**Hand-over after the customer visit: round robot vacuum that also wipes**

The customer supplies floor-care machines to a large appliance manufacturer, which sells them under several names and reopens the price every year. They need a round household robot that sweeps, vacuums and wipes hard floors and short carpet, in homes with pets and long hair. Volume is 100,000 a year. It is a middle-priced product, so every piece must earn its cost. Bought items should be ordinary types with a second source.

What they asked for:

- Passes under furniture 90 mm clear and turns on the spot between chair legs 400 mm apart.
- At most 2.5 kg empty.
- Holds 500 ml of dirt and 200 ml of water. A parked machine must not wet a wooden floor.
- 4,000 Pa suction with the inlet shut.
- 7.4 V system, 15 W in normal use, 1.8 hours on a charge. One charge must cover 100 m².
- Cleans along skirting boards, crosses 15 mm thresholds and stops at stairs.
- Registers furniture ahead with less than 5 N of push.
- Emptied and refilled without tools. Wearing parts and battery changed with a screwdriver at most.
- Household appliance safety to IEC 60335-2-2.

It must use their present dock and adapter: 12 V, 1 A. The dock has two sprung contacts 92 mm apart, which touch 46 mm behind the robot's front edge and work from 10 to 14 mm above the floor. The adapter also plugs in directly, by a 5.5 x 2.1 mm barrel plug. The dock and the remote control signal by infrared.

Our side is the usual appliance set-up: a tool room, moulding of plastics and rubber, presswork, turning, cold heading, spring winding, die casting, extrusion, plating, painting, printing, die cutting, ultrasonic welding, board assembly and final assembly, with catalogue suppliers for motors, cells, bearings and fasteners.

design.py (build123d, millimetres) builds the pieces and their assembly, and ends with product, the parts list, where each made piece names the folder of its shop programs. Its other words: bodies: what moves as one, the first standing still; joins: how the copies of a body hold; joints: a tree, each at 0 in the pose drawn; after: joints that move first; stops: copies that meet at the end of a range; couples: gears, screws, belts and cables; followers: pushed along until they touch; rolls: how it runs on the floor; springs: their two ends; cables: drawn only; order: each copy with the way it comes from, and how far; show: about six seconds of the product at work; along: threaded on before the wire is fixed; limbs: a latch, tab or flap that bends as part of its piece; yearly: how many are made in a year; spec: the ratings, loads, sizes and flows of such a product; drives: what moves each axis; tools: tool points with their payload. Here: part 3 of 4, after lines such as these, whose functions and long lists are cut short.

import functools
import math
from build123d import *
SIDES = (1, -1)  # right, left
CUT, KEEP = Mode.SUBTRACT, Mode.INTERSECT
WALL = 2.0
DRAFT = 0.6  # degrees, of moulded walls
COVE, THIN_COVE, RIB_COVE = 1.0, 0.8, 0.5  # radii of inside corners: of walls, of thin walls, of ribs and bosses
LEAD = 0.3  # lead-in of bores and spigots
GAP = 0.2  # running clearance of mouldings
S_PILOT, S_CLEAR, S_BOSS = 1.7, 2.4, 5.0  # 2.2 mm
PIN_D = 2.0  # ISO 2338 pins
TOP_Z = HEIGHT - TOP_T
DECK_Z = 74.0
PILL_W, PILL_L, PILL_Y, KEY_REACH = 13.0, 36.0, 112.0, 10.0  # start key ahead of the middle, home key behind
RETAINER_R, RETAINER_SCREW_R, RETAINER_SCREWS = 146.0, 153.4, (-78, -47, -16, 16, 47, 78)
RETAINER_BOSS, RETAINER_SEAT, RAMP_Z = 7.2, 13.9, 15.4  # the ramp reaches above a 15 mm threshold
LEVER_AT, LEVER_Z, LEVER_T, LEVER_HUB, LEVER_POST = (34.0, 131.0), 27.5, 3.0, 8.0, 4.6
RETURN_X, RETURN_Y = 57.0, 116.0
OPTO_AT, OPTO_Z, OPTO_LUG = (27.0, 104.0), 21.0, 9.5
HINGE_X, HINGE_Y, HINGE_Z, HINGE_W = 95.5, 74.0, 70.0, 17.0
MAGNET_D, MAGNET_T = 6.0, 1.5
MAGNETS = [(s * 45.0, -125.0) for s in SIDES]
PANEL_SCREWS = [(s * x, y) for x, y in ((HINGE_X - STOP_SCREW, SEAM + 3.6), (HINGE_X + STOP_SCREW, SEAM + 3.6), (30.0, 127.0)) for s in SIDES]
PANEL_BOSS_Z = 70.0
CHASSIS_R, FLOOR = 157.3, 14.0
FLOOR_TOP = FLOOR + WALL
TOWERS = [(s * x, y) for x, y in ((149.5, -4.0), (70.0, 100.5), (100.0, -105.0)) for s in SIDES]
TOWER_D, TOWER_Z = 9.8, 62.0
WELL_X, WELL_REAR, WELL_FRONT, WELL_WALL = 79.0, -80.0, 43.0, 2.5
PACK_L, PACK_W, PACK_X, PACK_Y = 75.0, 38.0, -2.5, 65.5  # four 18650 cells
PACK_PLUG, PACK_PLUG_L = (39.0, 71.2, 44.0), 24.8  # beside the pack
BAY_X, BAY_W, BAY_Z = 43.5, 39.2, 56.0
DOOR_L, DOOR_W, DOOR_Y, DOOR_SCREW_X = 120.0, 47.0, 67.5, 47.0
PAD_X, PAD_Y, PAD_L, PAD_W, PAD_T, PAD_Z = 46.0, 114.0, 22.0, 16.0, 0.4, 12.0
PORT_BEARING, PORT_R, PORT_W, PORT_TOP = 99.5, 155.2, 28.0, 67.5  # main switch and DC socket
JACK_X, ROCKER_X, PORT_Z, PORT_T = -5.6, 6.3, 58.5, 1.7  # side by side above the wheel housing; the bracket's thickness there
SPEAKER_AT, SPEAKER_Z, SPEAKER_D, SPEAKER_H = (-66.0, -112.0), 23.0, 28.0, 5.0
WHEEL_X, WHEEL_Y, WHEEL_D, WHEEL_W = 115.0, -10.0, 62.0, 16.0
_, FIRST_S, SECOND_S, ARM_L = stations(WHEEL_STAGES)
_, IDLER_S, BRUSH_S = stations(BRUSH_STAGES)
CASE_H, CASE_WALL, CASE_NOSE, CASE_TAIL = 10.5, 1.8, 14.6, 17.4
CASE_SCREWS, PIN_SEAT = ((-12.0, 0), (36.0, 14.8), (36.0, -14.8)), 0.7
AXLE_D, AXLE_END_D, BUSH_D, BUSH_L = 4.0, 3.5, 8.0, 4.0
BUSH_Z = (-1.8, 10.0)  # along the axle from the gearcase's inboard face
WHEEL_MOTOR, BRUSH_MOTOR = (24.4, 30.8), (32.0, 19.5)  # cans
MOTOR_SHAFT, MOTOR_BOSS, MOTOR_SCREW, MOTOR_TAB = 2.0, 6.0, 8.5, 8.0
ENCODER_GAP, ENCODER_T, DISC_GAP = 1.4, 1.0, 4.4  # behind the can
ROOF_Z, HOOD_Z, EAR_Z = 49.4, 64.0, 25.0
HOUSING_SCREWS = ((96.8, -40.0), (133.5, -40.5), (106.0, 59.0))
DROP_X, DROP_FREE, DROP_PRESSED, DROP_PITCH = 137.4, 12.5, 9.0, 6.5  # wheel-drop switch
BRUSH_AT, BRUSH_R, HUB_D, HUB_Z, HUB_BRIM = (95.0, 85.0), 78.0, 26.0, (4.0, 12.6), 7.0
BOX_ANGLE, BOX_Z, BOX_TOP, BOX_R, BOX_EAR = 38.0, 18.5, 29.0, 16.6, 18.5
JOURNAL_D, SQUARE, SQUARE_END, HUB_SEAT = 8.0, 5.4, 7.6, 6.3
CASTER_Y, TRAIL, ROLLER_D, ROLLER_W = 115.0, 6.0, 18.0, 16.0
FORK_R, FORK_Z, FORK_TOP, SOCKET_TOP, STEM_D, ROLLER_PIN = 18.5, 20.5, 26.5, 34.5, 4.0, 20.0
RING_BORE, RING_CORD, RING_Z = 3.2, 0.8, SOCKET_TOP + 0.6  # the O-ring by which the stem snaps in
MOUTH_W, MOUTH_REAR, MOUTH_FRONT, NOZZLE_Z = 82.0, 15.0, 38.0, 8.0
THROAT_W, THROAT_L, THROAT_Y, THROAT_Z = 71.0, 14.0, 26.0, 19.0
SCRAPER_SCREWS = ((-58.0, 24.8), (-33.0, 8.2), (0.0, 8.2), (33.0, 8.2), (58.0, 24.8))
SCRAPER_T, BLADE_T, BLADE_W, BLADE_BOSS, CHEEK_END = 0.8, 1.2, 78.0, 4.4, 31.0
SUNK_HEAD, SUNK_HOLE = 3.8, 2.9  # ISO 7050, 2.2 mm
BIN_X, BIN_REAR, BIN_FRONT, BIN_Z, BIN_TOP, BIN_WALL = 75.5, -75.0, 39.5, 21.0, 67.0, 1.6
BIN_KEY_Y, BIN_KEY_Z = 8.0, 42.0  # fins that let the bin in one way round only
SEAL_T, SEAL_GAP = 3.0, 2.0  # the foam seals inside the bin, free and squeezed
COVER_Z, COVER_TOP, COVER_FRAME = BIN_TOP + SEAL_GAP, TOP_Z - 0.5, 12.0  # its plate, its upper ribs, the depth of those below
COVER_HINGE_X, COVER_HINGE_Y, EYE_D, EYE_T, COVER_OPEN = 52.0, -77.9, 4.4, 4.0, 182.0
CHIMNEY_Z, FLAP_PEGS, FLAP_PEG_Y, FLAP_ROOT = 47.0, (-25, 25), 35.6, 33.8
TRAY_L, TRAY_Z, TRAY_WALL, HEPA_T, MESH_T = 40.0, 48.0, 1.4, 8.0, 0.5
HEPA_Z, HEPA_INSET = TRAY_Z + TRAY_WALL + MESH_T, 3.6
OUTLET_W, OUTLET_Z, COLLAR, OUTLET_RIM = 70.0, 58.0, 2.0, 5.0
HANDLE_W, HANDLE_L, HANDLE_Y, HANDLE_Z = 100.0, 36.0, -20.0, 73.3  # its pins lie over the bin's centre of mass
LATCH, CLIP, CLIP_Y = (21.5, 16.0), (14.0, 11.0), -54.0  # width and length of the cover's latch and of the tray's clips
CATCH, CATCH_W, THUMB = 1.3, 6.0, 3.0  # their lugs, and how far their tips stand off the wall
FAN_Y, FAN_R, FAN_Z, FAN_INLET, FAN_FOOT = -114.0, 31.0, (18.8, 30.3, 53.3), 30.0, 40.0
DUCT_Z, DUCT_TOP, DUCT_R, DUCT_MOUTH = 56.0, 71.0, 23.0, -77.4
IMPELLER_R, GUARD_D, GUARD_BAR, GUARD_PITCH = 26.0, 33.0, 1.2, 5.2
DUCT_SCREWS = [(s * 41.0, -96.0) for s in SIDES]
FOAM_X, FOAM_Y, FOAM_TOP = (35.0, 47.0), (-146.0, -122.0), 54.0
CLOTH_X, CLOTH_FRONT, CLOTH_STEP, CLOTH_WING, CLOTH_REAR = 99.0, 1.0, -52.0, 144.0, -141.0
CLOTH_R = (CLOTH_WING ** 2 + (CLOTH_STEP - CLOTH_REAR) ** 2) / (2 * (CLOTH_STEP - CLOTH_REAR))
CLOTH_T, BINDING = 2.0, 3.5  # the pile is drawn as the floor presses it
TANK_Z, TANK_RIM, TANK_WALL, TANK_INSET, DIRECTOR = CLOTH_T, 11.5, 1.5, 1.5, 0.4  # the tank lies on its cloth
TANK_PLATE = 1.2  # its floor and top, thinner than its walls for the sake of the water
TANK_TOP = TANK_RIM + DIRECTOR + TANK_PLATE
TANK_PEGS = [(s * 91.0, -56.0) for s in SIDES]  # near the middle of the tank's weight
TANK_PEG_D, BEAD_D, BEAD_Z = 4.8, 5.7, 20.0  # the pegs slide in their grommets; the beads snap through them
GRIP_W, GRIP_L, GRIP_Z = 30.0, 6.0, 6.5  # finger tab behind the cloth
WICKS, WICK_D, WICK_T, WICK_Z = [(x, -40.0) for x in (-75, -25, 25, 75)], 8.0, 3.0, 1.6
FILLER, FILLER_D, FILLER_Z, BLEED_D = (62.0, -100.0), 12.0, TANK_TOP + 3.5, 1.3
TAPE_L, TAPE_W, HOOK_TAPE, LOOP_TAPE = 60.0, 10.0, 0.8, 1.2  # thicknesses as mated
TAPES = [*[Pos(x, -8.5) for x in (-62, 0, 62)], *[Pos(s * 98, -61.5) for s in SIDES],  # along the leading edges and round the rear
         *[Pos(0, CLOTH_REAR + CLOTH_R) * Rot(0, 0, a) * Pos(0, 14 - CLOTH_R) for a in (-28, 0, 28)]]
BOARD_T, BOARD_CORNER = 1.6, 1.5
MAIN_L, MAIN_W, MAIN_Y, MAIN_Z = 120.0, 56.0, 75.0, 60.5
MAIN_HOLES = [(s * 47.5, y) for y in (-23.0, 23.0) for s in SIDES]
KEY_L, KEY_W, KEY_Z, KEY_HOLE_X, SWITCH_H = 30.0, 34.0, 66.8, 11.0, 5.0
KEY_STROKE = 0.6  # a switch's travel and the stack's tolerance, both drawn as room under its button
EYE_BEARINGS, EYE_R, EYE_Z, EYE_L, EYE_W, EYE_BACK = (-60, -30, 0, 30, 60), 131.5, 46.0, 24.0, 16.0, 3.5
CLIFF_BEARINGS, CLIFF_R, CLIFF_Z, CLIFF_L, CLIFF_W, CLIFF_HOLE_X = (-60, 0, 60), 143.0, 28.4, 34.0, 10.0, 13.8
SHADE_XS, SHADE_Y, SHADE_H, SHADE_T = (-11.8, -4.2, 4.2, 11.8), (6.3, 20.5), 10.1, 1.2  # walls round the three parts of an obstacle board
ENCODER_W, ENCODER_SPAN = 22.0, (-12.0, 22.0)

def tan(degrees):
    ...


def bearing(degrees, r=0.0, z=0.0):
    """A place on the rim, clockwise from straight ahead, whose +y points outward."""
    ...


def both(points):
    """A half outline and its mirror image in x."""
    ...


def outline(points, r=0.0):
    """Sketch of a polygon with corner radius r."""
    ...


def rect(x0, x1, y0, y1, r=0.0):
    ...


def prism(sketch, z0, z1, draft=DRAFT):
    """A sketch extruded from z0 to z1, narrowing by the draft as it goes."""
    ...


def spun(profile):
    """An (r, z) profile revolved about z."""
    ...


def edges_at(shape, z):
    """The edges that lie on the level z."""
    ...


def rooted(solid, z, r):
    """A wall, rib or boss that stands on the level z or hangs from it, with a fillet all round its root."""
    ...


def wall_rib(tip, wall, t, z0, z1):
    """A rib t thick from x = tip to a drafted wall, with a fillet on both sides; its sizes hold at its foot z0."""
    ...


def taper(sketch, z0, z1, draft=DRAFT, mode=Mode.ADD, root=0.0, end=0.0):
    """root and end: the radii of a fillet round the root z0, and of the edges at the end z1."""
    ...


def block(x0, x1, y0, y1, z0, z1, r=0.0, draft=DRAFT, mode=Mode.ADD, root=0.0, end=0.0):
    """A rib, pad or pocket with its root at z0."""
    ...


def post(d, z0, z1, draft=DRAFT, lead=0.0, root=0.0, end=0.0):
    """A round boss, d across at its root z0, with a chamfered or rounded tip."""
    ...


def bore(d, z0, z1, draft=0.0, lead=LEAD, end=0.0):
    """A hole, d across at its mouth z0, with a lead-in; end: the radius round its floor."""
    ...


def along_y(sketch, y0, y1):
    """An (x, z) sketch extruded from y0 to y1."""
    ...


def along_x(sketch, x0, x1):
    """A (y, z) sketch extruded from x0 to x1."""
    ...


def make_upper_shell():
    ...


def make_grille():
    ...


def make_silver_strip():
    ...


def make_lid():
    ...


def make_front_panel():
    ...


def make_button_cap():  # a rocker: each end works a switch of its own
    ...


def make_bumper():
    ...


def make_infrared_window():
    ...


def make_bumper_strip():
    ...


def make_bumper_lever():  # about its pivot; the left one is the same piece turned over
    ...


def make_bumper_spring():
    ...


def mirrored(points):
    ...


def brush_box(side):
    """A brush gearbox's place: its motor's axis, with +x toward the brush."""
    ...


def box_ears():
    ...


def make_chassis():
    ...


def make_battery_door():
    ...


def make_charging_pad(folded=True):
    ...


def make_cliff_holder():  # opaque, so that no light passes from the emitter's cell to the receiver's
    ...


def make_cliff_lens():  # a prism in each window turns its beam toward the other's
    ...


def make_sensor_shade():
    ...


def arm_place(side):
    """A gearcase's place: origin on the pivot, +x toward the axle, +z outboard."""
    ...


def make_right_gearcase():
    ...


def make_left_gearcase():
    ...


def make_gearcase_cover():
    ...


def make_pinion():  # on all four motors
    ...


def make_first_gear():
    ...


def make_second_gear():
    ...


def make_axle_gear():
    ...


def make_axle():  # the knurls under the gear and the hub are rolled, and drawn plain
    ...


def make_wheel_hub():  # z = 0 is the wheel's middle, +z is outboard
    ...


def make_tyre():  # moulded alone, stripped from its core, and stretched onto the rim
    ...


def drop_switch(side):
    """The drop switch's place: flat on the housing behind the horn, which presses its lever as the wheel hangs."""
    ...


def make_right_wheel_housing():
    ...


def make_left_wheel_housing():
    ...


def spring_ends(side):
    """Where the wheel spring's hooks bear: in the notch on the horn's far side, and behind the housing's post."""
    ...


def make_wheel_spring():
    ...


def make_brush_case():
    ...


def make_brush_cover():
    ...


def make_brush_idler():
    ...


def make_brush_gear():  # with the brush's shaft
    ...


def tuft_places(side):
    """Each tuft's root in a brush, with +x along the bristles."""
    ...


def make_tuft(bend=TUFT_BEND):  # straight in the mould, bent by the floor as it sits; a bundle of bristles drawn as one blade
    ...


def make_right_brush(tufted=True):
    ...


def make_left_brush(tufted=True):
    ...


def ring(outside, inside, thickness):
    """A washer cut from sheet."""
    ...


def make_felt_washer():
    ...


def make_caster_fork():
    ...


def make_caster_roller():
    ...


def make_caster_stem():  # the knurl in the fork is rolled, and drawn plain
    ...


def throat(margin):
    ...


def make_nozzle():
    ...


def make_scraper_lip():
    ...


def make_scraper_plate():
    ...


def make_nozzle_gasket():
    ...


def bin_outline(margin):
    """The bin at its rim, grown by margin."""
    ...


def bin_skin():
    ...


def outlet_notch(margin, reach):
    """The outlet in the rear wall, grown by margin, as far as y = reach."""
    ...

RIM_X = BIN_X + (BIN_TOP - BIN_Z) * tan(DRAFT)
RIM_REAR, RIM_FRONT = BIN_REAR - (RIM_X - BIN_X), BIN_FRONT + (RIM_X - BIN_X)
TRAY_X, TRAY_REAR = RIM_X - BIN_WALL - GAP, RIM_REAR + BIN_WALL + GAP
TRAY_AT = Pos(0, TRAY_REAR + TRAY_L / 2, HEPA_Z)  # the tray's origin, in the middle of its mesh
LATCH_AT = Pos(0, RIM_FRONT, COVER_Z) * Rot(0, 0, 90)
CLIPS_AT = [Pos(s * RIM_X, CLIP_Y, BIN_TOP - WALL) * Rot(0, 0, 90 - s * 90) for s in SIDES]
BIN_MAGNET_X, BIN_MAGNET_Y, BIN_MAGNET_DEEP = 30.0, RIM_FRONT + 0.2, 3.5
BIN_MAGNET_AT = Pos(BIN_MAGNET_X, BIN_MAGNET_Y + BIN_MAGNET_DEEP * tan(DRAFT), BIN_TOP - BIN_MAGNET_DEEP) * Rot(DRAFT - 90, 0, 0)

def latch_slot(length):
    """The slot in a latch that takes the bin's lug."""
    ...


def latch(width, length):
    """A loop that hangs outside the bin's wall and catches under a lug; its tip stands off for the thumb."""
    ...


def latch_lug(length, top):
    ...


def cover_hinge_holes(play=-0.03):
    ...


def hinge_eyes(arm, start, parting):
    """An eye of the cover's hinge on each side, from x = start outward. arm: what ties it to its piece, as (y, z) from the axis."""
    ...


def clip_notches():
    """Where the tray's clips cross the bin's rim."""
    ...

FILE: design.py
def make_bin():
    floor, wall, r = BIN_Z + BIN_WALL, RIM_REAR - COVER_HINGE_Y, EYE_D / 2
    with BuildPart() as box:
        add(bin_skin())
        add([LATCH_AT * latch_lug(LATCH[1], -SEAL_GAP), *[place * latch_lug(CLIP[1], 0) for place in CLIPS_AT]])
        add(hinge_eyes([(-r, 0), (0.1 - r, -9), (wall + 0.5, -15), (wall + 1, -15), (wall + 1, 0)], COVER_HINGE_X, BIN_TOP))
        add(cover_hinge_holes(), mode=CUT)
        x, y, foot = BIN_MAGNET_X, BIN_MAGNET_Y, BIN_TOP - BIN_MAGNET_DEEP - MAGNET_D / 2  # the magnet's pocket
        block(x - 4.4, x + 4.4, RIM_FRONT - 1, y + MAGNET_T + 1.2, BIN_TOP, foot - 1.2)
        block(x - 3.2, x + 3.2, y, y + MAGNET_T + 0.25, BIN_TOP, foot, mode=CUT)
        for s in SIDES:  # key fins
            block(*sorted((s * (BIN_X - 0.5), s * (WELL_X - 0.4))), BIN_KEY_Y - 1, BIN_KEY_Y + 1, BIN_TOP, BIN_KEY_Z)
        taper(bin_outline(-BIN_WALL), BIN_TOP, floor, mode=CUT, end=THIN_COVE)
        # the inlet rises above the dirt; the flap lies on it
        taper(throat(BIN_WALL), floor, CHIMNEY_Z, root=THIN_COVE)
        taper(throat(0), BIN_Z, CHIMNEY_Z, mode=CUT)
        with Locations(*[(x, FLAP_PEG_Y) for x in FLAP_PEGS]):
            block(-1.6, 1.6, THROAT_Y + THROAT_L / 2 + 0.6 - FLAP_PEG_Y, BIN_FRONT - 0.8 - FLAP_PEG_Y, floor, CHIMNEY_Z)
            add(spun([(radius, CHIMNEY_Z + z) for radius, z in ((0, 0), (1.1, 0), (1.1, 0.55), (1.3, 0.8), (1.3, 1.1), (0.8, 2), (0, 2))]))  # the flap stretches over its head
        for y, top in ((TRAY_REAR + 9, TRAY_Z), (TRAY_REAR + TRAY_L - 8, TRAY_Z), (TRAY_REAR + TRAY_L + 1.1, BIN_TOP - 5)):  # ribs under and ahead of the filter tray
            rib = wall_rib(BIN_X - 5.5, BIN_X - BIN_WALL + BIN_WALL * tan(DRAFT), 1.9, floor, top)
            add([Pos(0, y) * Rot(0, 0, 90 - s * 90) * rib for s in SIDES])
        add([outlet_notch(COLLAR + GAP, BIN_REAR + 8), *clip_notches()], mode=CUT)
    return box.part


def tray_outline(margin):
    return rect(-TRAY_X - margin, TRAY_X + margin, TRAY_REAR - margin, TRAY_REAR + TRAY_L + margin, max(3.8 + margin, 1))


def tray_skin():
    """The filter tray, with a collar that carries the clean air through the bin's wall."""
    return prism(tray_outline(0), BIN_TOP, TRAY_Z).fuse(bin_skin() & outlet_notch(COLLAR, TRAY_REAR + 1))


def make_filter_tray(meshed=True):
    with BuildPart() as tray:
        add(tray_skin())
        add([place * latch(*CLIP) for place in CLIPS_AT])  # these keep it in the bin while that is emptied
        taper(tray_outline(-TRAY_WALL), BIN_TOP, HEPA_Z, mode=CUT)
        with BuildSketch(Plane.XY.offset(TRAY_Z)):
            with Locations((0, TRAY_REAR + TRAY_L / 2)):
                with GridLocations(23, 15, 6, 2):
                    RectangleRounded(21, 13, 1.5)
        extrude(amount=HEPA_Z - TRAY_Z, mode=CUT)
        add(outlet_notch(0, BIN_REAR + 8), mode=CUT)
    with BuildPart() as centred:
        add(TRAY_AT.inverse() * tray.part)
        if meshed:  # the tray is moulded over its mesh
            add(Pos(0, 0, -MESH_T) * make_coarse_filter(), mode=CUT)
    return centred.part

def make_coarse_filter():
    with BuildPart() as mesh:
        taper(rect(4 - TRAY_X, TRAY_X - 4, 4 - TRAY_L / 2, TRAY_L / 2 - 4, 1), 0, MESH_T, 0)
    return mesh.part


def make_filter_gasket():  # round the HEPA filter's frame: it seals on the tray's walls and holds the filter there
    with BuildPart() as gasket:
        taper(tray_outline(SEAL_T - HEPA_INSET), 0, SEAL_T, 0)
        taper(tray_outline(-HEPA_INSET), 0, SEAL_T, 0, CUT)
    return gasket.part


def dirt_room(inset):
    """The bin's mouth ahead of the tray, inside the cover's gasket."""
    return rect(3.2 + inset - RIM_X, RIM_X - 3.2 - inset, TRAY_REAR + TRAY_L + 1.6 + inset, RIM_FRONT - 3.2 - inset, 4 - inset)


def make_cover_gasket():  # on the rims of bin and tray
    with BuildPart() as gasket:
        with BuildSketch():
            add(bin_outline(0))
            add(tray_outline(-1.6), mode=CUT)
            add(dirt_room(0), mode=CUT)
        extrude(amount=SEAL_T)
    return gasket.part


def handle_holes(play=-0.03):
    return [Solid.make_cylinder((PIN_D + play) / 2, 100, Plane((s * (HANDLE_W / 2 - 12), HANDLE_Y, HANDLE_Z), z_dir=(s, 0, 0))) for s in SIDES]


def make_bin_cover():  # hinged at the rear, with one latch in front
    top, wall, r = COVER_Z + WALL, RIM_REAR - COVER_HINGE_Y, EYE_D / 2
    with BuildPart() as cover:
        taper(bin_outline(0), COVER_Z, COVER_TOP)
        taper(bin_outline(-1.5), COVER_TOP, top, mode=CUT, end=THIN_COVE)
        # a rim and two ribs above, and a deep frame below, keep it flat on its gasket; by the ribs the shut lid holds the bin down
        for s in SIDES:
            block(s * (HANDLE_W / 2 + 12) - 0.8, s * (HANDLE_W / 2 + 12) + 0.8, RIM_REAR + 0.7, RIM_FRONT - 0.7, top, TOP_Z - 0.1, root=RIB_COVE)
        frame = prism(dirt_room(0.9), COVER_Z, COVER_Z - COVER_FRAME).cut(prism(dirt_room(2.3), COVER_Z, COVER_Z - COVER_FRAME, -DRAFT))
        add(rooted(frame, COVER_Z, THIN_COVE))
        with Locations(*[(x, TRAY_REAR + y) for x in (-60, -20, 20, 60) for y in (HEPA_INSET + 1, TRAY_L - HEPA_INSET - 1)]):  # fins that back the HEPA filter against the suction
            block(-0.9, 0.9, -1.4, 1.4, COVER_Z, HEPA_Z + HEPA_T + GAP)
        add(LATCH_AT * latch(*LATCH))
        block(-CATCH_W, CATCH_W, RIM_FRONT - 2.5, RIM_FRONT - 1, top, COVER_TOP)  # the rim steps round the latch's slot
        add(LATCH_AT * latch_slot(LATCH[1]), mode=CUT)
        add(hinge_eyes([(-r, 0), (r, 0), (r, SEAL_GAP), (wall + 1, SEAL_GAP), (wall + 1, COVER_TOP - BIN_TOP), (wall + 0.2, COVER_TOP - BIN_TOP), (-r, SEAL_GAP)], COVER_HINGE_X - GAP - EYE_T, COVER_Z))
        with Locations(*[(s * (HANDLE_W / 2 + 2.2), HANDLE_Y) for s in SIDES]):
            block(-2, 2, -2.6, 2.6, top, HANDLE_Z + 2.2)
        add([*handle_holes(), *cover_hinge_holes(0.15)], mode=CUT)
    return cover.part


def make_bin_handle():
    half, t = HANDLE_W / 2, HANDLE_Z - COVER_Z - WALL - 0.1
    with BuildPart() as handle:
        with BuildSketch(mode=Mode.PRIVATE) as bail:
            add(rect(-half, half, HANDLE_Y - 20, HANDLE_Y + HANDLE_L, 12))
            add(rect(-half + 4.4, half - 4.4, HANDLE_Y - 30, HANDLE_Y + HANDLE_L - 5.8, 7.6), mode=CUT)
            add(rect(-half - 1, half + 1, HANDLE_Y, 100), mode=KEEP)
        for s in SIDES:
            taper(bail.sketch, HANDLE_Z, HANDLE_Z + s * t, 0)
            add(Solid.make_cylinder(t, 4.4, Plane((s * half, HANDLE_Y, HANDLE_Z), z_dir=(-s, 0, 0))))
        add(handle_holes(0.15), mode=CUT)
        with Locations((0, HANDLE_Y + HANDLE_L - 6)):  # finger tab; its underside stands clear of the cover
            block(-12, 12, 1.8, 10, HANDLE_Z, HANDLE_Z + t, 1.5, 0)
    return handle.part


def make_inlet_flap():
    with BuildPart() as flap:
        with BuildSketch():
            add(rect(-THROAT_W / 2 - 1.5, THROAT_W / 2 + 1.5, THROAT_Y - THROAT_L / 2 - 1.5, FLAP_PEG_Y + 2.3, 2))
            with Locations(*[(x, FLAP_PEG_Y) for x in FLAP_PEGS]):
                Circle(1, mode=CUT)
        extrude(amount=0.5)
    return flap.part


# ---------------------------------------------------------------- duct and blower mount

def duct_outline(inset, mouth):
    """The duct from above: round over the blower, widening to the bin's outlet."""
    r, half = DUCT_R - inset, OUTLET_W / 2 + 3 - inset
    flare = math.atan2(half, DUCT_MOUTH - FAN_Y) - math.asin(r / math.hypot(half, DUCT_MOUTH - FAN_Y))
    x, y, wide = r * math.cos(flare), FAN_Y - r * math.sin(flare), half + (mouth - DUCT_MOUTH) * math.tan(flare)
    with BuildSketch() as sketch:
        with BuildLine():
            ThreePointArc((-x, y), (0, FAN_Y - r), (x, y))
            Polyline((x, y), (wide, mouth), (-wide, mouth), (-x, y))
        make_face()
    return sketch.sketch


def duct_room():
    """The duct's inside, drafted toward its mouth, and running on beyond it."""
    far, lean = DUCT_MOUTH + 40, tan(DRAFT)
    side = outline([(far, DUCT_Z + 2.2 - 40 * lean), (far, DUCT_TOP - 2.2 + 40 * lean), (DUCT_MOUTH - 70, DUCT_TOP - 2.2 - 70 * lean), (DUCT_MOUTH - 70, DUCT_Z + 2.2 + 70 * lean)])
    room = prism(duct_outline(2.2, far), DUCT_Z, DUCT_TOP, 0) & along_x(side, -100, 100)
    return room.fillet(COVE, room.edges().filter_by(Axis.Z, reverse=True).filter_by(Axis.X, reverse=True))


def make_duct():
    with BuildPart() as duct:
        taper(duct_outline(0, DUCT_MOUTH), DUCT_Z, DUCT_TOP)
        fillet(edges_at(duct, DUCT_TOP).filter_by(Axis.X, reverse=True), COVE + WALL)
        with BuildSketch(Plane.XY.offset(DUCT_Z)):
            with Locations((0, DUCT_SCREWS[0][1])):
                SlotCenterToCenter(2 * DUCT_SCREWS[0][0], 9)
            with Locations(*DUCT_SCREWS):
                Circle(S_CLEAR / 2, mode=CUT)
        extrude(amount=WALL)
        for z in (DUCT_TOP, OUTLET_Z - OUTLET_RIM):  # a flange backs the gasket
            block(-OUTLET_W / 2 - OUTLET_RIM, OUTLET_W / 2 + OUTLET_RIM, DUCT_MOUTH - WALL, DUCT_MOUTH, DUCT_Z, z)
        fillet(edges_at(duct, DUCT_Z).sort_by_distance((0, DUCT_MOUTH - WALL, DUCT_Z))[0], THIN_COVE)
        add(duct_room(), mode=CUT)
        with BuildSketch(Plane.XY.offset(DUCT_Z)):  # bars keep fingers and grit out of the fan while the bin is out
            with Locations((0, FAN_Y)):
                Circle(GUARD_D / 2)
                with GridLocations(GUARD_PITCH, 0, 6, 1):
                    Rectangle(GUARD_BAR, GUARD_D, mode=CUT)
        extrude(amount=4, mode=CUT)
    return duct.part


def make_outlet_gasket():  # y = 0 is the outlet's sill, and +y is down
    with BuildPart() as gasket:
        with BuildSketch():
            add(rect(-OUTLET_W / 2 - OUTLET_RIM, OUTLET_W / 2 + OUTLET_RIM, OUTLET_Z - DUCT_TOP, OUTLET_RIM, 1))
            add(rect(-OUTLET_W / 2, OUTLET_W / 2, OUTLET_Z - BIN_TOP, 0, 1), mode=CUT)
        extrude(amount=3)
    return gasket.part


def make_blower_gasket():
    return ring(GUARD_D + 11, GUARD_D, 4)


def make_blower_cup():
    with BuildPart() as cup:
        post(FAN_FOOT + 6.4, FAN_Z[1] - 2, FLOOR_TOP, lead=0.8)
        bore(FAN_FOOT - 0.3, FAN_Z[1] - 2, FAN_Z[0], DRAFT, 0.6)
        bore(FAN_FOOT - 12, FAN_Z[0], FLOOR_TOP, lead=0)
    return cup.part


def make_exhaust_foam():
    with BuildPart() as foam:
        with BuildSketch():
            RectangleRounded(FOAM_Y[1] - FOAM_Y[0], FOAM_TOP - FLOOR_TOP, 1)
        extrude(amount=FOAM_X[1] - FOAM_X[0])
    return foam.part


def make_battery_pad():
    with BuildPart() as pad:
        with BuildSketch():
            RectangleRounded(50, 24, 2)
        extrude(amount=3)
    return pad.part


# ---------------------------------------------------------------- water tank and cloth

def mop_outline(inset):
    """The rear half, cut back round the wheels."""
    with BuildSketch() as sketch:
        with Locations((0, CLOTH_REAR + CLOTH_R)):
            Circle(CLOTH_R - inset)
        add(outline(both([(200, -200), (200, CLOTH_STEP - inset), (CLOTH_X - inset, CLOTH_STEP - inset), (CLOTH_X - inset, CLOTH_FRONT - inset)])), mode=KEEP)
        corners = sketch.vertices().filter_by(lambda v: v.Y > CLOTH_REAR + 20)
        inner = corners.filter_by(lambda v: abs(v.X) < CLOTH_X + 1 and v.Y < CLOTH_STEP + 1)
        fillet(inner, 2 + inset)
        fillet(sketch.vertices().filter_by(lambda v: abs(v.X) > CLOTH_WING - 15 or v.Y > CLOTH_FRONT - inset - 1), 8 - inset)
    return sketch.sketch


def tape_outline(margin):
    return rect(-TAPE_L / 2 - margin, TAPE_L / 2 + margin, -TAPE_W / 2 - margin, TAPE_W / 2 + margin, 1.5 + margin)


def wick_sockets():
    r = WICK_D / 2 - 0.15
    return [Pos(at) * spun([(0, TANK_Z), (r + LEAD, TANK_Z), (r, TANK_Z + LEAD), (r, WICK_Z + WICK_T), (0, WICK_Z + WICK_T)]) for at in WICKS]


def make_tank_base():
    floor, mated, rear = TANK_Z + TANK_PLATE, HOOK_TAPE + LOOP_TAPE, CLOTH_REAR + TANK_INSET
    with BuildPart() as base:
        taper(mop_outline(TANK_INSET), TANK_RIM, TANK_Z)
        taper(mop_outline(TANK_INSET + TANK_WALL), TANK_RIM, floor, mode=CUT, end=TANK_WALL / 2)
        with Locations(*TAPES):  # the tapes are sunk, so that the whole floor presses the cloth
            taper(tape_outline(RIB_COVE + TANK_WALL), floor, floor + mated + COVE, 0, root=THIN_COVE)
        taper(mop_outline(TANK_INSET + TANK_WALL), TANK_RIM, floor + mated, mode=CUT, end=TANK_WALL / 2)
        with Locations(*TAPES):
            taper(tape_outline(RIB_COVE), TANK_Z, TANK_Z + mated, 0, CUT, end=RIB_COVE)
        with Locations(*WICKS):  # a slot down to the floor lets the last water reach each wick
            post(WICK_D + 3, floor, WICK_Z + WICK_T + 1.2, 0)
            block(-WICK_D, WICK_D, -0.6, 0.6, floor, WICK_Z + WICK_T + 1.2, draft=0, mode=CUT)
        add(wick_sockets(), mode=CUT)
        for x in (-50, 0, 50):  # baffles that carry the top
            block(x - 0.6, x + 0.6, -78 - 30 * (x == 0), -20, floor, TANK_RIM, root=RIB_COVE)
        block(-GRIP_W / 2, GRIP_W / 2, CLOTH_REAR - GRIP_L, rear + 1.3, GRIP_Z, GRIP_Z - TANK_WALL, draft=0)  # finger tab
        block(-GRIP_W / 2, GRIP_W / 2, rear - 0.2, rear + 1.3, GRIP_Z, TANK_RIM)
    return base.part


def make_tank_top():
    under, seam, neck, bead = TANK_TOP - TANK_PLATE, TANK_INSET + TANK_WALL / 2, TANK_PEG_D / 2, BEAD_D / 2
    with BuildPart() as top:
        taper(mop_outline(TANK_INSET), under, TANK_TOP, 0)
        # the top is drawn standing on its energy director, which the weld melts down; a tongue locates it
        add(prism(mop_outline(seam - DIRECTOR), under, TANK_RIM, 35).cut(prism(mop_outline(seam + DIRECTOR), under, TANK_RIM, -35)))
        with BuildSketch(Plane.XY.offset(under)):
            add(mop_outline(TANK_INSET + TANK_WALL + 0.1))
            add(mop_outline(TANK_INSET + TANK_WALL + 1.2), mode=CUT)
        extrude(amount=-1.5)
        with Locations(*TANK_PEGS):
            add(spun([(0, TANK_TOP), (neck, TANK_TOP), (neck, BEAD_Z - 0.1), (bead, BEAD_Z + 0.3), (bead, BEAD_Z + 0.7), (neck - 0.6, BEAD_Z + 2.8), (0, BEAD_Z + 2.8)]))
            bore(2, under, BEAD_Z + 1, DRAFT, 0)
        with Locations(FILLER):  # the neck rises, so that it traps no air
            post(FILLER_D + 3, TANK_TOP, FILLER_Z)
            bore(FILLER_D, FILLER_Z, under)
    return top.part


def make_tank_plug():
    """Its bleed tube ends under water, so the tank feeds at constant pressure: a bubble needs 220 Pa to leave the tube,
    and the water's head gives 40. Nothing runs until the drying cloth draws it."""
    top, tip = FILLER_Z + TANK_WALL, TANK_Z + TANK_PLATE + 0.8
    with BuildPart() as plug:
        with BuildSketch(Plane.XY.offset(FILLER_Z)):  # flange with a pull tab
            SlotCenterPoint((-2, 0), (0, 0), FILLER_D + 5.6)
        extrude(amount=TANK_WALL)
        post(FILLER_D + 0.8, FILLER_Z, FILLER_Z - 4, lead=0.6)
        bore(FILLER_D - 3.6, FILLER_Z - 4, FILLER_Z, DRAFT, 0)
        post(4.6, FILLER_Z, tip)
        bore(2.4, top, tip + 2.5, DRAFT, 0)
        bore(BLEED_D, tip + 2.5, tip, lead=0)
    return plug.part


def make_wick():
    with BuildPart() as wick:
        Cylinder(WICK_D / 2, WICK_T, align=(Align.CENTER, Align.CENTER, Align.MIN))
    return wick.part


def make_cloth():
    with BuildPart() as cloth:
        taper(mop_outline(BINDING), 0, CLOTH_T, 0)
    return cloth.part


def make_cloth_binding():  # the tape that is folded round the cloth's edge, drawn solid
    with BuildPart() as binding:
        with BuildSketch():
            add(mop_outline(0))
            add(mop_outline(BINDING), mode=CUT)
        extrude(amount=CLOTH_T)
        chamfer(binding.faces().sort_by(Axis.Z)[0].edges(), 0.6)
    return binding.part


# ---------------------------------------------------------------- circuit boards, bare

def bare_board(x0, x1, y0, y1, holes, thickness=BOARD_T):
    with BuildPart() as board:
        with BuildSketch():
            add(rect(x0, x1, y0, y1, BOARD_CORNER))
            for x, y, d in holes:
                with Locations((x, y)):
                    Circle(d / 2, mode=CUT)
        extrude(amount=thickness)
    return board.part


BOARDS = {  # outline and holes
    "main": (-MAIN_L / 2, MAIN_L / 2, -MAIN_W / 2, MAIN_W / 2, [(x, y, S_CLEAR) for x, y in MAIN_HOLES]),
    "button": (-KEY_L / 2, KEY_L / 2, -KEY_W / 2, KEY_W / 2, [(s * KEY_HOLE_X, 0, S_CLEAR) for s in SIDES]),
    "obstacle": (-EYE_L / 2, EYE_L / 2, -EYE_BACK, EYE_W - EYE_BACK, [(0, 0, S_CLEAR)]),
    "cliff": (-CLIFF_L / 2, CLIFF_L / 2, -CLIFF_W / 2, CLIFF_W / 2, [(s * CLIFF_HOLE_X, 0, S_CLEAR) for s in SIDES]),
    "encoder": (-ENCODER_W / 2, ENCODER_W / 2, *ENCODER_SPAN, [(0, 0, 4.0), *[(0, s * MOTOR_TAB, 2.6) for s in SIDES]]),
}


def make_main_board():
    return bare_board(*BOARDS["main"])


def make_button_board():
    return bare_board(*BOARDS["button"])


def make_obstacle_board():
    return bare_board(*BOARDS["obstacle"])


def make_cliff_board():
    return bare_board(*BOARDS["cliff"])


def make_encoder_board():
    return bare_board(*BOARDS["encoder"], ENCODER_T)



def revolved(profile):
    with BuildPart() as part:
        with BuildSketch(Plane.XZ):
            Polygon(*profile, align=None)
        revolve(axis=Axis.Z)
    return part.part


def pan_screw(d, length, head, high, point=0.8, flange=0.0):
    """A pan head screw with a cross recess; its origin is under the head."""
    brim = [(flange / 2, 0), (flange / 2, 0.5), (head / 2, 0.5)] if flange else [(head / 2, 0)]
    with BuildPart() as screw:
        add(spun([(0, -length), (d / 2 - point * d / 2, -length), (d / 2, point * d - length), (d / 2, 0), *brim, (head / 2, 0.55 * high), (head / 3, high), (0, high)]))
        with BuildSketch(Plane.XY.offset(high)):
            Rectangle(0.55 * head, 0.13 * head)
            Rectangle(0.13 * head, 0.55 * head)
        extrude(amount=-0.55 * high, mode=CUT)
    return screw.part


def sunk_screw(d, length, head):
    """A countersunk screw with a cross recess; its origin is the top of the head."""
    with BuildPart() as screw:
        add(spun([(0, -length), (0.1 * d, -length), (d / 2, 0.8 * d - length), (d / 2, (d - head) / 2), (head / 2, 0), (0, 0)]))
        with BuildSketch():
            Rectangle(0.5 * head, 0.13 * head)
            Rectangle(0.13 * head, 0.5 * head)
        extrude(amount=-0.9, mode=CUT)
    return screw.part


def dowel(length):
    return revolved([(0, 0), (PIN_D / 2 - 0.2, 0), (PIN_D / 2, 0.2), (PIN_D / 2, length - 0.2), (PIN_D / 2 - 0.2, length), (0, length)])


def ridged(pin, count, height, z0, z1):
    """A 2 mm pin with the ridges that grooving or knurling raises between z0 and z1."""
    with BuildPart() as part:
        add(pin)
        with PolarLocations(PIN_D / 2, count):
            block(-0.2, height, -0.45 / count, 0.45 / count, z0, z1, draft=0)
    return part.part


def can_motor(d, length):
    """A brushed can motor: its face on z = 0, screw holes and terminals on y."""
    with BuildPart() as motor:
        post(d, 0, 2.5 - length, 0)
        fillet(motor.faces().sort_by(Axis.Z)[-1].edges(), 0.9)
        post(d - 1, 2.5 - length, -length, 0)
        post(MOTOR_BOSS, 0, 1.2, 0)
        post(MOTOR_BOSS, -length, -length - 1.2, 0)
        bore(MOTOR_SHAFT + 0.04, 1.2, -length - 1.2, lead=0)
        for s in SIDES:
            block(-1.2, 1.2, s * MOTOR_TAB - 0.2, s * MOTOR_TAB + 0.2, -length, -length - 3.2, draft=0)
            with Locations((0, s * MOTOR_SCREW)):
                bore(2, 0, -3, lead=0)
    return motor.part


def motor_shaft(tail):  # the knurl under the pinion is drawn plain, at its mean diameter
    r, knurl = MOTOR_SHAFT / 2, MOTOR_SHAFT / 2 + 0.02
    return revolved([(0, -tail), (r, -tail), (r, WALL), (knurl, WALL + 0.2), (knurl, 7.5), (r - 0.2, 8), (0, 8)])


def volute(inset):
    """The blower's scroll, with its snout toward +x."""
    with BuildSketch() as sketch:
        Circle(FAN_R - inset)
        add(rect(0, FOAM_X[0] - 0.5 + 2 * inset, inset - FAN_R + 0.5, 18 - FAN_R - inset))
    return sketch.sketch


def make_blower():
    foot, floor, top = FAN_Z
    with BuildPart() as blower:
        taper(volute(0), floor, top, 0)
        post(FAN_FOOT, floor, foot, 0, 1)
        taper(volute(1.5), floor + 1.5, top - 1.5, 0, CUT)
        bore(FAN_INLET, top, top - 1.5, lead=0.8)
        bore(3.05, floor + 1.5, foot + 2, lead=0)
    return blower.part


def make_impeller():
    foot, floor, top = FAN_Z
    with BuildPart() as impeller:
        add(spun([(0, foot + 2.1), (1.5, foot + 2.1), (1.5, floor + 2.5), (IMPELLER_R, floor + 2.5), (IMPELLER_R, floor + 3.7), (8, floor + 4.5), (2.5, floor + 13), (0, floor + 13)]))
        with BuildSketch(Plane.XY.offset(floor + 3)):
            with BuildLine():
                ThreePointArc((10, 0), (17.8, 4.2), (22.1, 13.6))
                Line((22.1, 13.6), (21.2, 13.8))
                ThreePointArc((21.2, 13.8), (17.2, 4.9), (9.8, 0.9))
                Line((9.8, 0.9), (10, 0))
            blade = make_face(mode=Mode.PRIVATE)
            with PolarLocations(0, 9):
                add(blade)
        extrude(amount=top - floor - 6)
        add(ring(2 * IMPELLER_R, FAN_INLET, 1).moved(Pos(0, 0, top - 3)))  # shroud
    return impeller.part


def make_battery():
    with BuildPart() as pack:
        with BuildSketch(Plane.YZ):
            with Locations((0, PACK_W / 2)):
                RectangleRounded(PACK_W, PACK_W, 9.4)
        extrude(amount=PACK_L / 2, both=True)
    return pack.part


def make_battery_plug():  # Micro-Fit 3.0, three poles in a row; both halves drawn as one
    with BuildPart() as plug:
        block(-3.45, 3.45, -5, PACK_PLUG_L / 2, -4.9, 4.9, draft=0)
        block(-2.6, 2.6, -PACK_PLUG_L / 2, -5, -4.8, 4.8, draft=0)
    return plug.part


def make_hepa_filter():
    x, pitch = TRAY_X - HEPA_INSET - 1.8, 4.0
    zigzag = [(-x + k * pitch / 2, 0.5 + (HEPA_T - 1.6) * (k % 2)) for k in range(int(4 * x / pitch) + 2)]
    with BuildPart() as hepa:
        taper(tray_outline(-HEPA_INSET), 0, HEPA_T, 0)
        taper(tray_outline(-HEPA_INSET - 2), 0, HEPA_T, 0, CUT)
        block(x + 0.5, x + 1.3, TRAY_REAR + TRAY_L / 2 - 7, TRAY_REAR + TRAY_L / 2 + 7, HEPA_T, HEPA_T + 8, draft=0)  # pull tab
        add(along_y(outline([*zigzag, *[(u, z + 0.8) for u, z in reversed(zigzag)]]), TRAY_REAR + HEPA_INSET + 1.5, TRAY_REAR + TRAY_L - HEPA_INSET - 1.5))
    return hepa.part


def make_speaker():
    r = SPEAKER_D / 2
    return revolved([(0, -SPEAKER_H), (6.75, -SPEAKER_H), (6.75, -3.1), (11.4, -3.1), (11.7, -1.1), (r, -1.1), (r, 0), (r - 2, 0), (r - 2, -0.4), (r - 4.8, -0.4), (4.9, -1.8), (2.5, -0.8), (0, -0.5)])


def make_opto_switch():
    with BuildPart() as opto:
        block(-3, 3, -OPTO_LUG - 3, 6.5, 0, WALL, 1, 0)
        for s in SIDES:
            block(-3, 3, *sorted((s * 2.2, s * 6.2)), WALL, 9.5, draft=0)
        with Locations((0, -OPTO_LUG)):
            bore(S_CLEAR, 0, WALL, lead=0)
    return opto.part


def make_drop_switch():  # 13 x 6 subminiature case, lying about z = 0
    with BuildPart() as case:
        block(-6.4, 6.4, -1.5, 5, -2.9, 2.9, 0.4, 0)
        with Locations(*[(s * DROP_PITCH / 2, 0) for s in SIDES]):
            bore(2, -2.9, 2.9, lead=0)
        with Locations((-5.4, 5.3)):
            bore(1.3, -1.7, 1.7, lead=0)
        for x in (-5.08, 0, 5.08):
            block(x - 0.25, x + 0.25, -5, -1.5, -0.6, 0.6, draft=0)
    return case.part


def make_drop_lever():
    with BuildPart() as lever:
        post(1.2, -1.6, 1.6, 0)
        block(0, 10.8, -0.15, 0.15, -1.6, 1.6, draft=0)
    return lever.part


def make_tact_switch():
    with BuildPart() as body:
        block(-3, 3, -3, 3, 0, 3.5, 0.3, 0)
        bore(3.7, 3.5, 2.6 - KEY_STROKE, lead=0)
        for s in SIDES:
            block(-4.5, 4.5, s * 2.25 - 0.35, s * 2.25 + 0.35, 0, 0.3, draft=0)
    return body.part


def make_main_switch():  # 15 x 10.5 rocker; the panel's face is z = 0
    with BuildPart() as switch:
        block(-5.25, 5.25, -7.5, 7.5, 0, 1.5, 0.8, 0)
        block(-4.25, 4.25, -6.75, 6.75, 0, -9.5, draft=0)
        add(along_x(outline([(-5.3, 1.5), (5.3, 1.5), (5.3, 3.6), (0, 2.2), (-5.3, 1.8)]), -3.3, 3.3))
        for s in SIDES:  # spring wings that catch behind the panel
            add(along_x(outline([(s * 6.5, -PORT_T - 0.1), (s * 7.25, -PORT_T - 0.1), (s * 7.25, -PORT_T - 0.7), (s * 6.5, -6.4)]), -2, 2))
        for y in (-3, 3):
            block(-1.9, 1.9, y - 0.3, y + 0.3, -9.5, -13, draft=0)
    return switch.part


def make_dc_socket():  # 5.5 x 2.1, M8 x 1
    with BuildPart() as socket:
        add(spun([(0, -13), (3.25, -13), (3.25, -8), (4, -8), (4, 0), (5, 0), (5, 2), (2.8, 2), (2.8, -10), (1, -10), (1, 0.5), (0, 0.5)]))
        for y in (-2.2, 2.2):
            block(-1.2, 1.2, y - 0.2, y + 0.2, -13, -16, draft=0)
    return socket.part


def make_socket_nut():
    with BuildPart() as nut:
        with BuildSketch():
            RegularPolygon(5, 6, major_radius=False)
            Circle(4, mode=CUT)
        extrude(amount=2)
    return nut.part


def make_caster_ring():
    with BuildPart() as o_ring:
        Torus((RING_BORE + RING_CORD) / 2, RING_CORD / 2)
    return o_ring.part


def make_tape(thickness):
    with BuildPart() as tape:
        taper(tape_outline(0), 0, thickness, 0)
    return tape.part


# ---------------------------------------------------------------- assembly

UP = Rot(180, 0, 0)  # turns a screw to go in from below
ALONG_X = Rot(0, 90, 0)
ALONG_Y = Rot(-90, 0, 0)
CASTER, BLOWER = Pos(0, CASTER_Y), Pos(0, FAN_Y)


def wheel_place(side):
    return Pos(side * WHEEL_X, WHEEL_Y, WHEEL_D / 2) * Rot(0, side * 90, 0)


def encoder_place(side):
    """On the motor's tail, its parts toward the magnet and its plug upward."""
    return arm_place(side) * Pos(0, 0, -WHEEL_MOTOR[1] - ENCODER_GAP) * Rot(0, 0, 90 - side * 90) * UP


def brush_motor(side):
    return brush_box(side) * Pos(0, 0, BOX_TOP + WALL) * UP


def drop_lever(side):
    return drop_switch(side) * Pos(-5.4, 5.3) * Rot(0, 0, DROP_FREE)


def port(x, out=0.0):
    """A place on the bracket's face, with +z outward."""
    return bearing(PORT_BEARING, PORT_R + 0.2 - (PORT_Z - 7 - FLOOR_TOP) * tan(DRAFT) + out, PORT_Z) * Pos(x, 0) * ALONG_Y


if __name__ == "__main__":
    small, long_small, scraper_screw = pan_screw(2.2, 6.5, 4.2, 1.8), pan_screw(2.2, 8, 4.2, 1.8), sunk_screw(2.2, 12, SUNK_HEAD)
    large, flanged, m2 = pan_screw(2.6, 10, 4.9, 2.1), pan_screw(2.2, 8, 4.2, 1.8, flange=7), pan_screw(2, 4, 4, 1.6, 0.12)
    pin_12, handle_pin, hinge_pin, roller_pin = dowel(12), ridged(dowel(8), 3, 0.07, 4.4, 7.6), ridged(dowel(28), 3, 0.07, 9.3, 18.7), dowel(ROLLER_PIN)
    cover, pinion, first, second, axle_gear, axle = make_gearcase_cover(), make_pinion(), make_first_gear(), make_second_gear(), make_axle_gear(), make_axle()
    hub, tyre, wheel_spring, encoder = make_wheel_hub(), make_tyre(), make_wheel_spring(), make_encoder_board()
    wheel_can, wheel_shaft = can_motor(*WHEEL_MOTOR), motor_shaft(WHEEL_MOTOR[1] + DISC_GAP + 3)
    brush_can, brush_shaft = can_motor(*BRUSH_MOTOR), motor_shaft(BRUSH_MOTOR[1])
    bush, disc, magnet = ring(BUSH_D, AXLE_D + 0.02, BUSH_L), ring(14, MOTOR_SHAFT - 0.02, 3), revolved([(0, 0), (MAGNET_D / 2, 0), (MAGNET_D / 2, MAGNET_T), (0, MAGNET_T)])
    drop, drop_arm, opto = make_drop_switch(), make_drop_lever(), make_opto_switch()
    brush_case, brush_cover, idler, brush_gear, tuft, felt = make_brush_case(), make_brush_cover(), make_brush_idler(), make_brush_gear(), make_tuft(), make_felt_washer()
    lever, return_spring, pad, lens = make_bumper_lever(), make_bumper_spring(), make_charging_pad(), make_cliff_lens()
    cliff, eye, wick = make_cliff_board(), make_obstacle_board(), make_wick()
    holder, shade, tact, hook_tape, loop_tape = make_cliff_holder(), make_sensor_shade(), make_tact_switch(), make_tape(HOOK_TAPE), make_tape(LOOP_TAPE)
    grommet = revolved([(2.5, -1.5), (5.5, -1.5), (5.5, 0), (4, 0), (4, 1.5), (5.5, 1.5), (5.5, 3), (2.5, 3)])
    plunger = revolved([(0, 2.7), (1.75, 2.7), (1.75, SWITCH_H), (0, SWITCH_H)])
    assembly = Compound(children=[
        Pos() * make_chassis(),  # Chassis-1
        Pos() * make_upper_shell(),  # Upper shell-1
        Pos() * make_grille(),  # Grille-1
        Pos() * make_front_panel(),  # Front panel-1
        Pos() * make_lid(),  # Lid-1
        Pos() * make_silver_strip(),  # Silver strip-1
        Pos() * make_button_cap(),  # Button cap-1
        *[Pos(s * HINGE_X - 14, HINGE_Y, HINGE_Z) * ALONG_X * hinge_pin for s in SIDES],  # Hinge pin
        *[Pos(x, y, TOP_Z - MAGNET_T) * magnet for x, y in MAGNETS],  # Lid magnet
        *[Pos(x, y, DECK_Z - MAGNET_T) * magnet for x, y in MAGNETS],  # Deck magnet
        *[Pos(x, y, PANEL_BOSS_Z - 1.8) * UP * small for x, y in PANEL_SCREWS],  # Panel screw
        *[Pos(x, y, TOWER_Z - WALL) * UP * large for x, y in TOWERS],  # Shell screw
        Pos(0, PILL_Y, KEY_Z) * make_button_board(),  # Button board-1
        Pos(0, PILL_Y + KEY_REACH, KEY_Z + BOARD_T) * tact,  # Start switch-1
        Pos(0, PILL_Y + KEY_REACH, KEY_Z + BOARD_T) * plunger,  # Start switch button-1
        Pos(0, PILL_Y - KEY_REACH, KEY_Z + BOARD_T) * tact,  # Home switch-1
        Pos(0, PILL_Y - KEY_REACH, KEY_Z + BOARD_T) * plunger,  # Home switch button-1
        *[Pos(s * KEY_HOLE_X, PILL_Y, KEY_Z) * UP * small for s in SIDES],  # Button board screw
        Pos() * make_bumper(),  # Bumper-1
        Pos() * make_infrared_window(),  # Infrared window-1
        Pos() * make_bumper_strip(),  # Bumper strip-1

        *[bearing(a, RETAINER_SCREW_R, RETAINER_SEAT) * UP * long_small for a in RETAINER_SCREWS],  # Strip screw
        *[Pos(s * LEVER_AT[0], LEVER_AT[1], LEVER_Z) * Rot(0, 90 - s * 90, 0) * lever for s in SIDES],  # Bumper lever
        *[Pos(x, y, LEVER_Z + LEVER_HUB / 2 + GAP) * flanged for x, y in mirrored([LEVER_AT])],  # Lever screw
        *[Pos(s * RETURN_X, RETURN_Y, LEVER_Z) * ALONG_Y * return_spring for s in SIDES],  # Bumper spring
        *[Pos(x, y, OPTO_Z) * opto for x, y in mirrored([OPTO_AT])],  # Bumper switch
        *[Pos(x, y - OPTO_LUG, OPTO_Z + WALL) * small for x, y in mirrored([OPTO_AT])],  # Bumper switch screw
        Pos() * make_right_wheel_housing(),  # Right wheel housing-1
        Pos() * make_left_wheel_housing(),  # Left wheel housing-1
        *[Pos(x, y, EAR_Z + WALL) * large for x, y in mirrored(HOUSING_SCREWS)],  # Housing screw
        arm_place(1) * make_right_gearcase(),  # Right gearcase-1
        arm_place(-1) * make_left_gearcase(),  # Left gearcase-1
        *[arm_place(s) * cover for s in SIDES],  # Gearcase cover
        *[arm_place(s) * Pos(x, y, CASE_H + WALL) * small for s in SIDES for x, y in CASE_SCREWS],  # Gearcase screw
        *[arm_place(s) * wheel_can for s in SIDES],  # Wheel motor
        *[arm_place(s) * wheel_shaft for s in SIDES],  # Wheel motor shaft
        *[arm_place(s) * Pos(0, t * MOTOR_SCREW, WALL) * m2 for s in SIDES for t in SIDES],  # Wheel motor screw
        *[arm_place(s) * Pos(0, 0, WALL + 0.2) * pinion for s in SIDES],  # Pinion
        *[arm_place(s) * Pos(FIRST_S, 0) * first for s in SIDES],  # First gear
        *[arm_place(s) * Pos(SECOND_S, 0) * second for s in SIDES],  # Second gear
        *[arm_place(s) * Pos(ARM_L, 0) * axle_gear for s in SIDES],  # Axle gear
        *[arm_place(s) * Pos(x, 0, PIN_SEAT) * pin_12 for s in SIDES for x in (FIRST_S, SECOND_S)],  # Gear pin
        *[arm_place(s) * Pos(ARM_L, 0) * axle for s in SIDES],  # Axle
        *[arm_place(s) * Pos(ARM_L, 0, z) * bush for s in SIDES for z in BUSH_Z],  # Axle bush
        *[wheel_place(s) * hub for s in SIDES],  # Wheel hub
        *[wheel_place(s) * tyre for s in SIDES],  # Tyre
        *[encoder_place(s) * encoder for s in SIDES],  # Encoder board
        *[arm_place(s) * Pos(0, 0, -WHEEL_MOTOR[1] - DISC_GAP - 3) * disc for s in SIDES],  # Encoder magnet
        *[Pos(spring_ends(s)[1]) * ALONG_Y * wheel_spring for s in SIDES],  # Wheel spring
        *[drop_switch(s) * drop for s in SIDES],  # Drop switch
        *[drop_lever(s) * drop_arm for s in SIDES],  # Drop switch lever
        *[brush_box(s) * brush_case for s in SIDES],  # Brush case
        *[brush_box(s) * brush_cover for s in SIDES],  # Brush cover
        *[Pos(x, y, BOX_TOP + WALL) * large for x, y in box_ears()],  # Brush case screw
        *[brush_motor(s) * brush_can for s in SIDES],  # Brush motor
        *[brush_motor(s) * brush_shaft for s in SIDES],  # Brush motor shaft
        *[brush_motor(s) * Pos(0, t * MOTOR_SCREW, WALL) * m2 for s in SIDES for t in SIDES],  # Brush motor screw
        *[brush_motor(s) * Pos(0, 0, WALL + 0.2) * pinion for s in SIDES],  # Pinion
        *[brush_box(s) * Pos(IDLER_S, 0) * idler for s in SIDES],  # Brush idler
        *[brush_box(s) * Pos(IDLER_S, 0, BOX_Z + 0.45) * pin_12 for s in SIDES],  # Idler pin
        *[brush_box(s) * Pos(BRUSH_S, 0) * brush_gear for s in SIDES],  # Brush gear
        *[brush_box(s) * Pos(BRUSH_S, 0, HUB_Z[1]) * felt for s in SIDES],  # Felt washer
        brush_box(1) * Pos(BRUSH_S, 0) * make_right_brush(),  # Right brush-1
        brush_box(-1) * Pos(BRUSH_S, 0) * make_left_brush(),  # Left brush-1
        *[brush_box(s) * Pos(BRUSH_S, 0) * place * tuft for s in SIDES for place in tuft_places(s)],  # Tuft
        *[brush_box(s) * Pos(BRUSH_S, 0, HUB_SEAT) * UP * large for s in SIDES],  # Brush screw
        CASTER * make_caster_fork(),  # Caster fork-1
        CASTER * make_caster_stem(),  # Caster stem-1
        CASTER * Pos(0, 0, RING_Z) * make_caster_ring(),  # Caster ring-1
        CASTER * Pos(0, -TRAIL, ROLLER_D / 2) * ALONG_X * make_caster_roller(),  # Caster roller-1
        CASTER * Pos(-ROLLER_PIN / 2, -TRAIL, ROLLER_D / 2) * ALONG_X * roller_pin,  # Roller pin-1
        Pos() * make_nozzle(),  # Nozzle-1
        Pos() * make_scraper_lip(),  # Scraper lip-1
        Pos(0, 0, NOZZLE_Z - SCRAPER_T) * make_scraper_plate(),  # Scraper plate-1
        *[Pos(x, y, NOZZLE_Z - SCRAPER_T) * UP * scraper_screw for x, y in SCRAPER_SCREWS],  # Scraper screw
        Pos(0, THROAT_Y, THROAT_Z) * make_nozzle_gasket(),  # Nozzle gasket-1
        Pos() * make_bin(),  # Bin-1
        BIN_MAGNET_AT * magnet,  # Bin magnet-1
        Pos() * make_bin_cover(),  # Bin cover-1
        Pos(0, 0, COVER_Z - SEAL_T) * make_cover_gasket(),  # Cover gasket-1
        Pos() * make_bin_handle(),  # Bin handle-1
        *[Pos(s * (HANDLE_W / 2 - 4), HANDLE_Y, HANDLE_Z) * Rot(0, s * 90, 0) * handle_pin for s in SIDES],  # Handle pin
        *[Pos(s * (COVER_HINGE_X - EYE_T), COVER_HINGE_Y, BIN_TOP) * Rot(0, s * 90, 0) * handle_pin for s in SIDES],  # Cover pin
        Pos(0, 0, CHIMNEY_Z) * make_inlet_flap(),  # Inlet flap-1
        TRAY_AT * make_filter_tray(),  # Filter tray-1
        TRAY_AT * Pos(0, 0, -MESH_T) * make_coarse_filter(),  # Coarse filter-1
        Pos(0, 0, HEPA_Z + (HEPA_T - SEAL_T) / 2) * make_filter_gasket(),  # Filter gasket-1
        Pos(0, 0, HEPA_Z) * make_hepa_filter(),  # HEPA filter-1
        Pos() * make_duct(),  # Duct-1
        *[Pos(x, y, DUCT_Z + WALL) * small for x, y in DUCT_SCREWS],  # Duct screw
        Pos(0, DUCT_MOUTH, OUTLET_Z) * ALONG_Y * make_outlet_gasket(),  # Outlet gasket-1
        BLOWER * Pos(0, 0, FAN_Z[2]) * make_blower_gasket(),  # Blower gasket-1
        BLOWER * make_blower(),  # Blower-1
        BLOWER * make_impeller(),  # Impeller-1
        BLOWER * make_blower_cup(),  # Blower cup-1
        Location(Plane((FOAM_X[0], sum(FOAM_Y) / 2, (FLOOR_TOP + FOAM_TOP) / 2), x_dir=(0, 1, 0), z_dir=(1, 0, 0))) * make_exhaust_foam(),  # Exhaust foam-1
        Pos(PACK_X, PACK_Y, FLOOR_TOP) * make_battery(),  # Battery-1
        Pos(PACK_PLUG) * make_battery_plug(),  # Battery plug-1
        Pos(PACK_X, PACK_Y, BAY_Z - 3) * make_battery_pad(),  # Battery pad-1
        Pos(0, DOOR_Y, FLOOR) * make_battery_door(),  # Battery door-1
        *[Pos(s * DOOR_SCREW_X, DOOR_Y, FLOOR) * UP * small for s in SIDES],  # Door screw
        Pos(0, MAIN_Y, MAIN_Z) * make_main_board(),  # Main board-1
        *[Pos(x, MAIN_Y + y, MAIN_Z + BOARD_T) * small for x, y in MAIN_HOLES],  # Main board screw
        *[bearing(a, EYE_R, EYE_Z) * eye for a in EYE_BEARINGS],  # Obstacle board
        *[bearing(a, EYE_R, EYE_Z + BOARD_T) * shade for a in EYE_BEARINGS],  # Sensor shade
        *[bearing(a, EYE_R, EYE_Z + BOARD_T + SHADE_T) * long_small for a in EYE_BEARINGS],  # Obstacle board screw
        *[bearing(a, CLIFF_R) * holder for a in CLIFF_BEARINGS],  # Cliff holder
        *[bearing(a, CLIFF_R) * Rot(0, 0, turn) * lens for a in CLIFF_BEARINGS for turn in (0, 180)],  # Cliff lens
        *[bearing(a, CLIFF_R, CLIFF_Z) * cliff for a in CLIFF_BEARINGS],  # Cliff board
        *[bearing(a, CLIFF_R, CLIFF_Z + BOARD_T) * Pos(s * CLIFF_HOLE_X, 0) * small for a in CLIFF_BEARINGS for s in SIDES],  # Cliff board screw
        *[Pos(s * PAD_X, PAD_Y, PAD_Z - PAD_T) * pad for s in SIDES],  # Charging pad
        port(ROCKER_X) * make_main_switch(),  # Main switch-1
        port(JACK_X) * make_dc_socket(),  # DC socket-1
        port(JACK_X, -PORT_T - 2) * make_socket_nut(),  # Socket nut-1
        Pos(*SPEAKER_AT, SPEAKER_Z) * make_speaker(),  # Speaker-1
        *[Pos(x, y, FLOOR_TOP) * grommet for x, y in TANK_PEGS],  # Tank grommet
        Pos() * make_tank_base(),  # Tank base-1
        Pos() * make_tank_top(),  # Tank top-1
        Pos(FILLER) * make_tank_plug(),  # Tank plug-1
        *[Pos(x, y, WICK_Z) * wick for x, y in WICKS],  # Wick
        *[place * Pos(0, 0, TANK_Z + LOOP_TAPE) * hook_tape for place in TAPES],  # Hook tape
        *[place * Pos(0, 0, TANK_Z) * loop_tape for place in TAPES],  # Loop tape
        Pos() * make_cloth(),  # Cloth-1
        Pos() * make_cloth_binding(),  # Cloth binding-1
    ])


# ---------------------------------------------------------------- product

def made(folder, material, finish, **more):
    return {"folder": folder, "material": material, "finish": finish, **more}


def unit(name, finish, material, grams, **more):
    return {"bought": name, "finish": finish, "material": material, "grams": grams, **more}


def n(piece, *numbers):
    """Names of copies: n("Pin", 1, 2), or n("Pin", *range(1, 5))."""
    return [f"{piece}-{k}" for k in numbers]


def every(piece, count):
    return n(piece, *range(1, count + 1))


def put(copies, way, travel=40, **more):
    return {"put": [copies] if isinstance(copies, str) else copies, "from": [round(v, 4) for v in way], "travel": travel, **more}


def hinge(name, on, moves, at, axis, **more):
    return {"name": name, "type": "hinge", "on": on, "moves": moves, "at": list(at), "axis": list(axis), **more}


X, Y, Z, BELOW, BACK = (1, 0, 0), (0, 1, 0), (0, 0, 1), (0, 0, -1), (0, -1, 0)
BLACK, GLOSS, GREY, WHITE = "#17181a plastic", "#050506 plastic", "#b9bcc0 plastic", "#e8e6de plastic"
POM = "acetal (POM)"
SMALL, LARGE = ({"bought": name, "finish": "zinc steel"} for name in ("TAPPING 2.2x6.5", "TAPPING 2.6x10"))
MOTOR_THREADS = [{"male": False, "d": 2, "pitch": 0.4, "from": [0, s * MOTOR_SCREW, 0], "to": [0, s * MOTOR_SCREW, -3]} for s in SIDES]
WHEEL_UNIT = "brushed DC motor 370 with knurled shaft and tail shaft, 7.4 V, 5600 rpm, 2 mN m, stall 9 mN m at 0.9 A"
BRUSH_UNIT = "brushed DC motor 500 with knurled shaft, 7.4 V, 4800 rpm, 1.2 mN m, stall 5 mN m at 0.5 A"
# at 30000 rpm the impeller's rim runs at 82 m/s, and a pressure coefficient of 0.5 gives 4000 Pa
BLOWER_UNIT = "brushless fan motor in a 62 mm blower housing, with driver and ball bearings, 7.4 V, 10 W in normal use, 20 W at most, 30000 rpm and 4000 Pa with the inlet shut"
DROP_UNIT = "wheel-drop lever microswitch 12.8 x 6.5, 3 A, solder pins"
TACT_UNIT = "tactile switch 6 x 6 x 5, surface mount, 3.2 N"
TAPE_UNIT = "hook-and-loop tape 10 x 60, moulded hooks, 2 mm mated"
GROOVED_PIN = unit("half-length grooved pin ISO 8745, 2 x 8", "stainless steel", "stainless steel 304", 0.2)

PIECES = {
    "Chassis": made("chassis", "ABS", BLACK),
    "Upper shell": made("upper_shell", "ABS", BLACK),
    "Grille": made("grille", "ABS", "#1d1e20 plastic"),
    "Front panel": made("front_panel", "ABS", GLOSS),
    "Lid": made("lid", "ABS", GLOSS),
    "Silver strip": made("silver_strip", "ABS", "chrome"),
    "Button cap": made("button_cap", "PC", "#2a2b2e plastic"),
    "Bumper": made("bumper", "ABS", BLACK),
    "Infrared window": made("infrared_window", "PC", "#0a0608 plastic"),
    "Bumper strip": made("bumper_strip", "ABS", BLACK),
    "Bumper lever": made("bumper_lever", POM, BLACK),
    "Bumper spring": made("bumper_spring", "stainless steel 304", "stainless steel"),
    "Right wheel housing": made("right_wheel_housing", "ABS", BLACK),
    "Left wheel housing": made("left_wheel_housing", "ABS", BLACK),
    "Right gearcase": made("right_gearcase", "PA6-GF30", "#2b2c2f plastic"),
    "Left gearcase": made("left_gearcase", "PA6-GF30", "#2b2c2f plastic"),
    "Gearcase cover": made("gearcase_cover", "PA6-GF30", "#2b2c2f plastic"),
    "Pinion": made("pinion", "brass C360", "brass"),
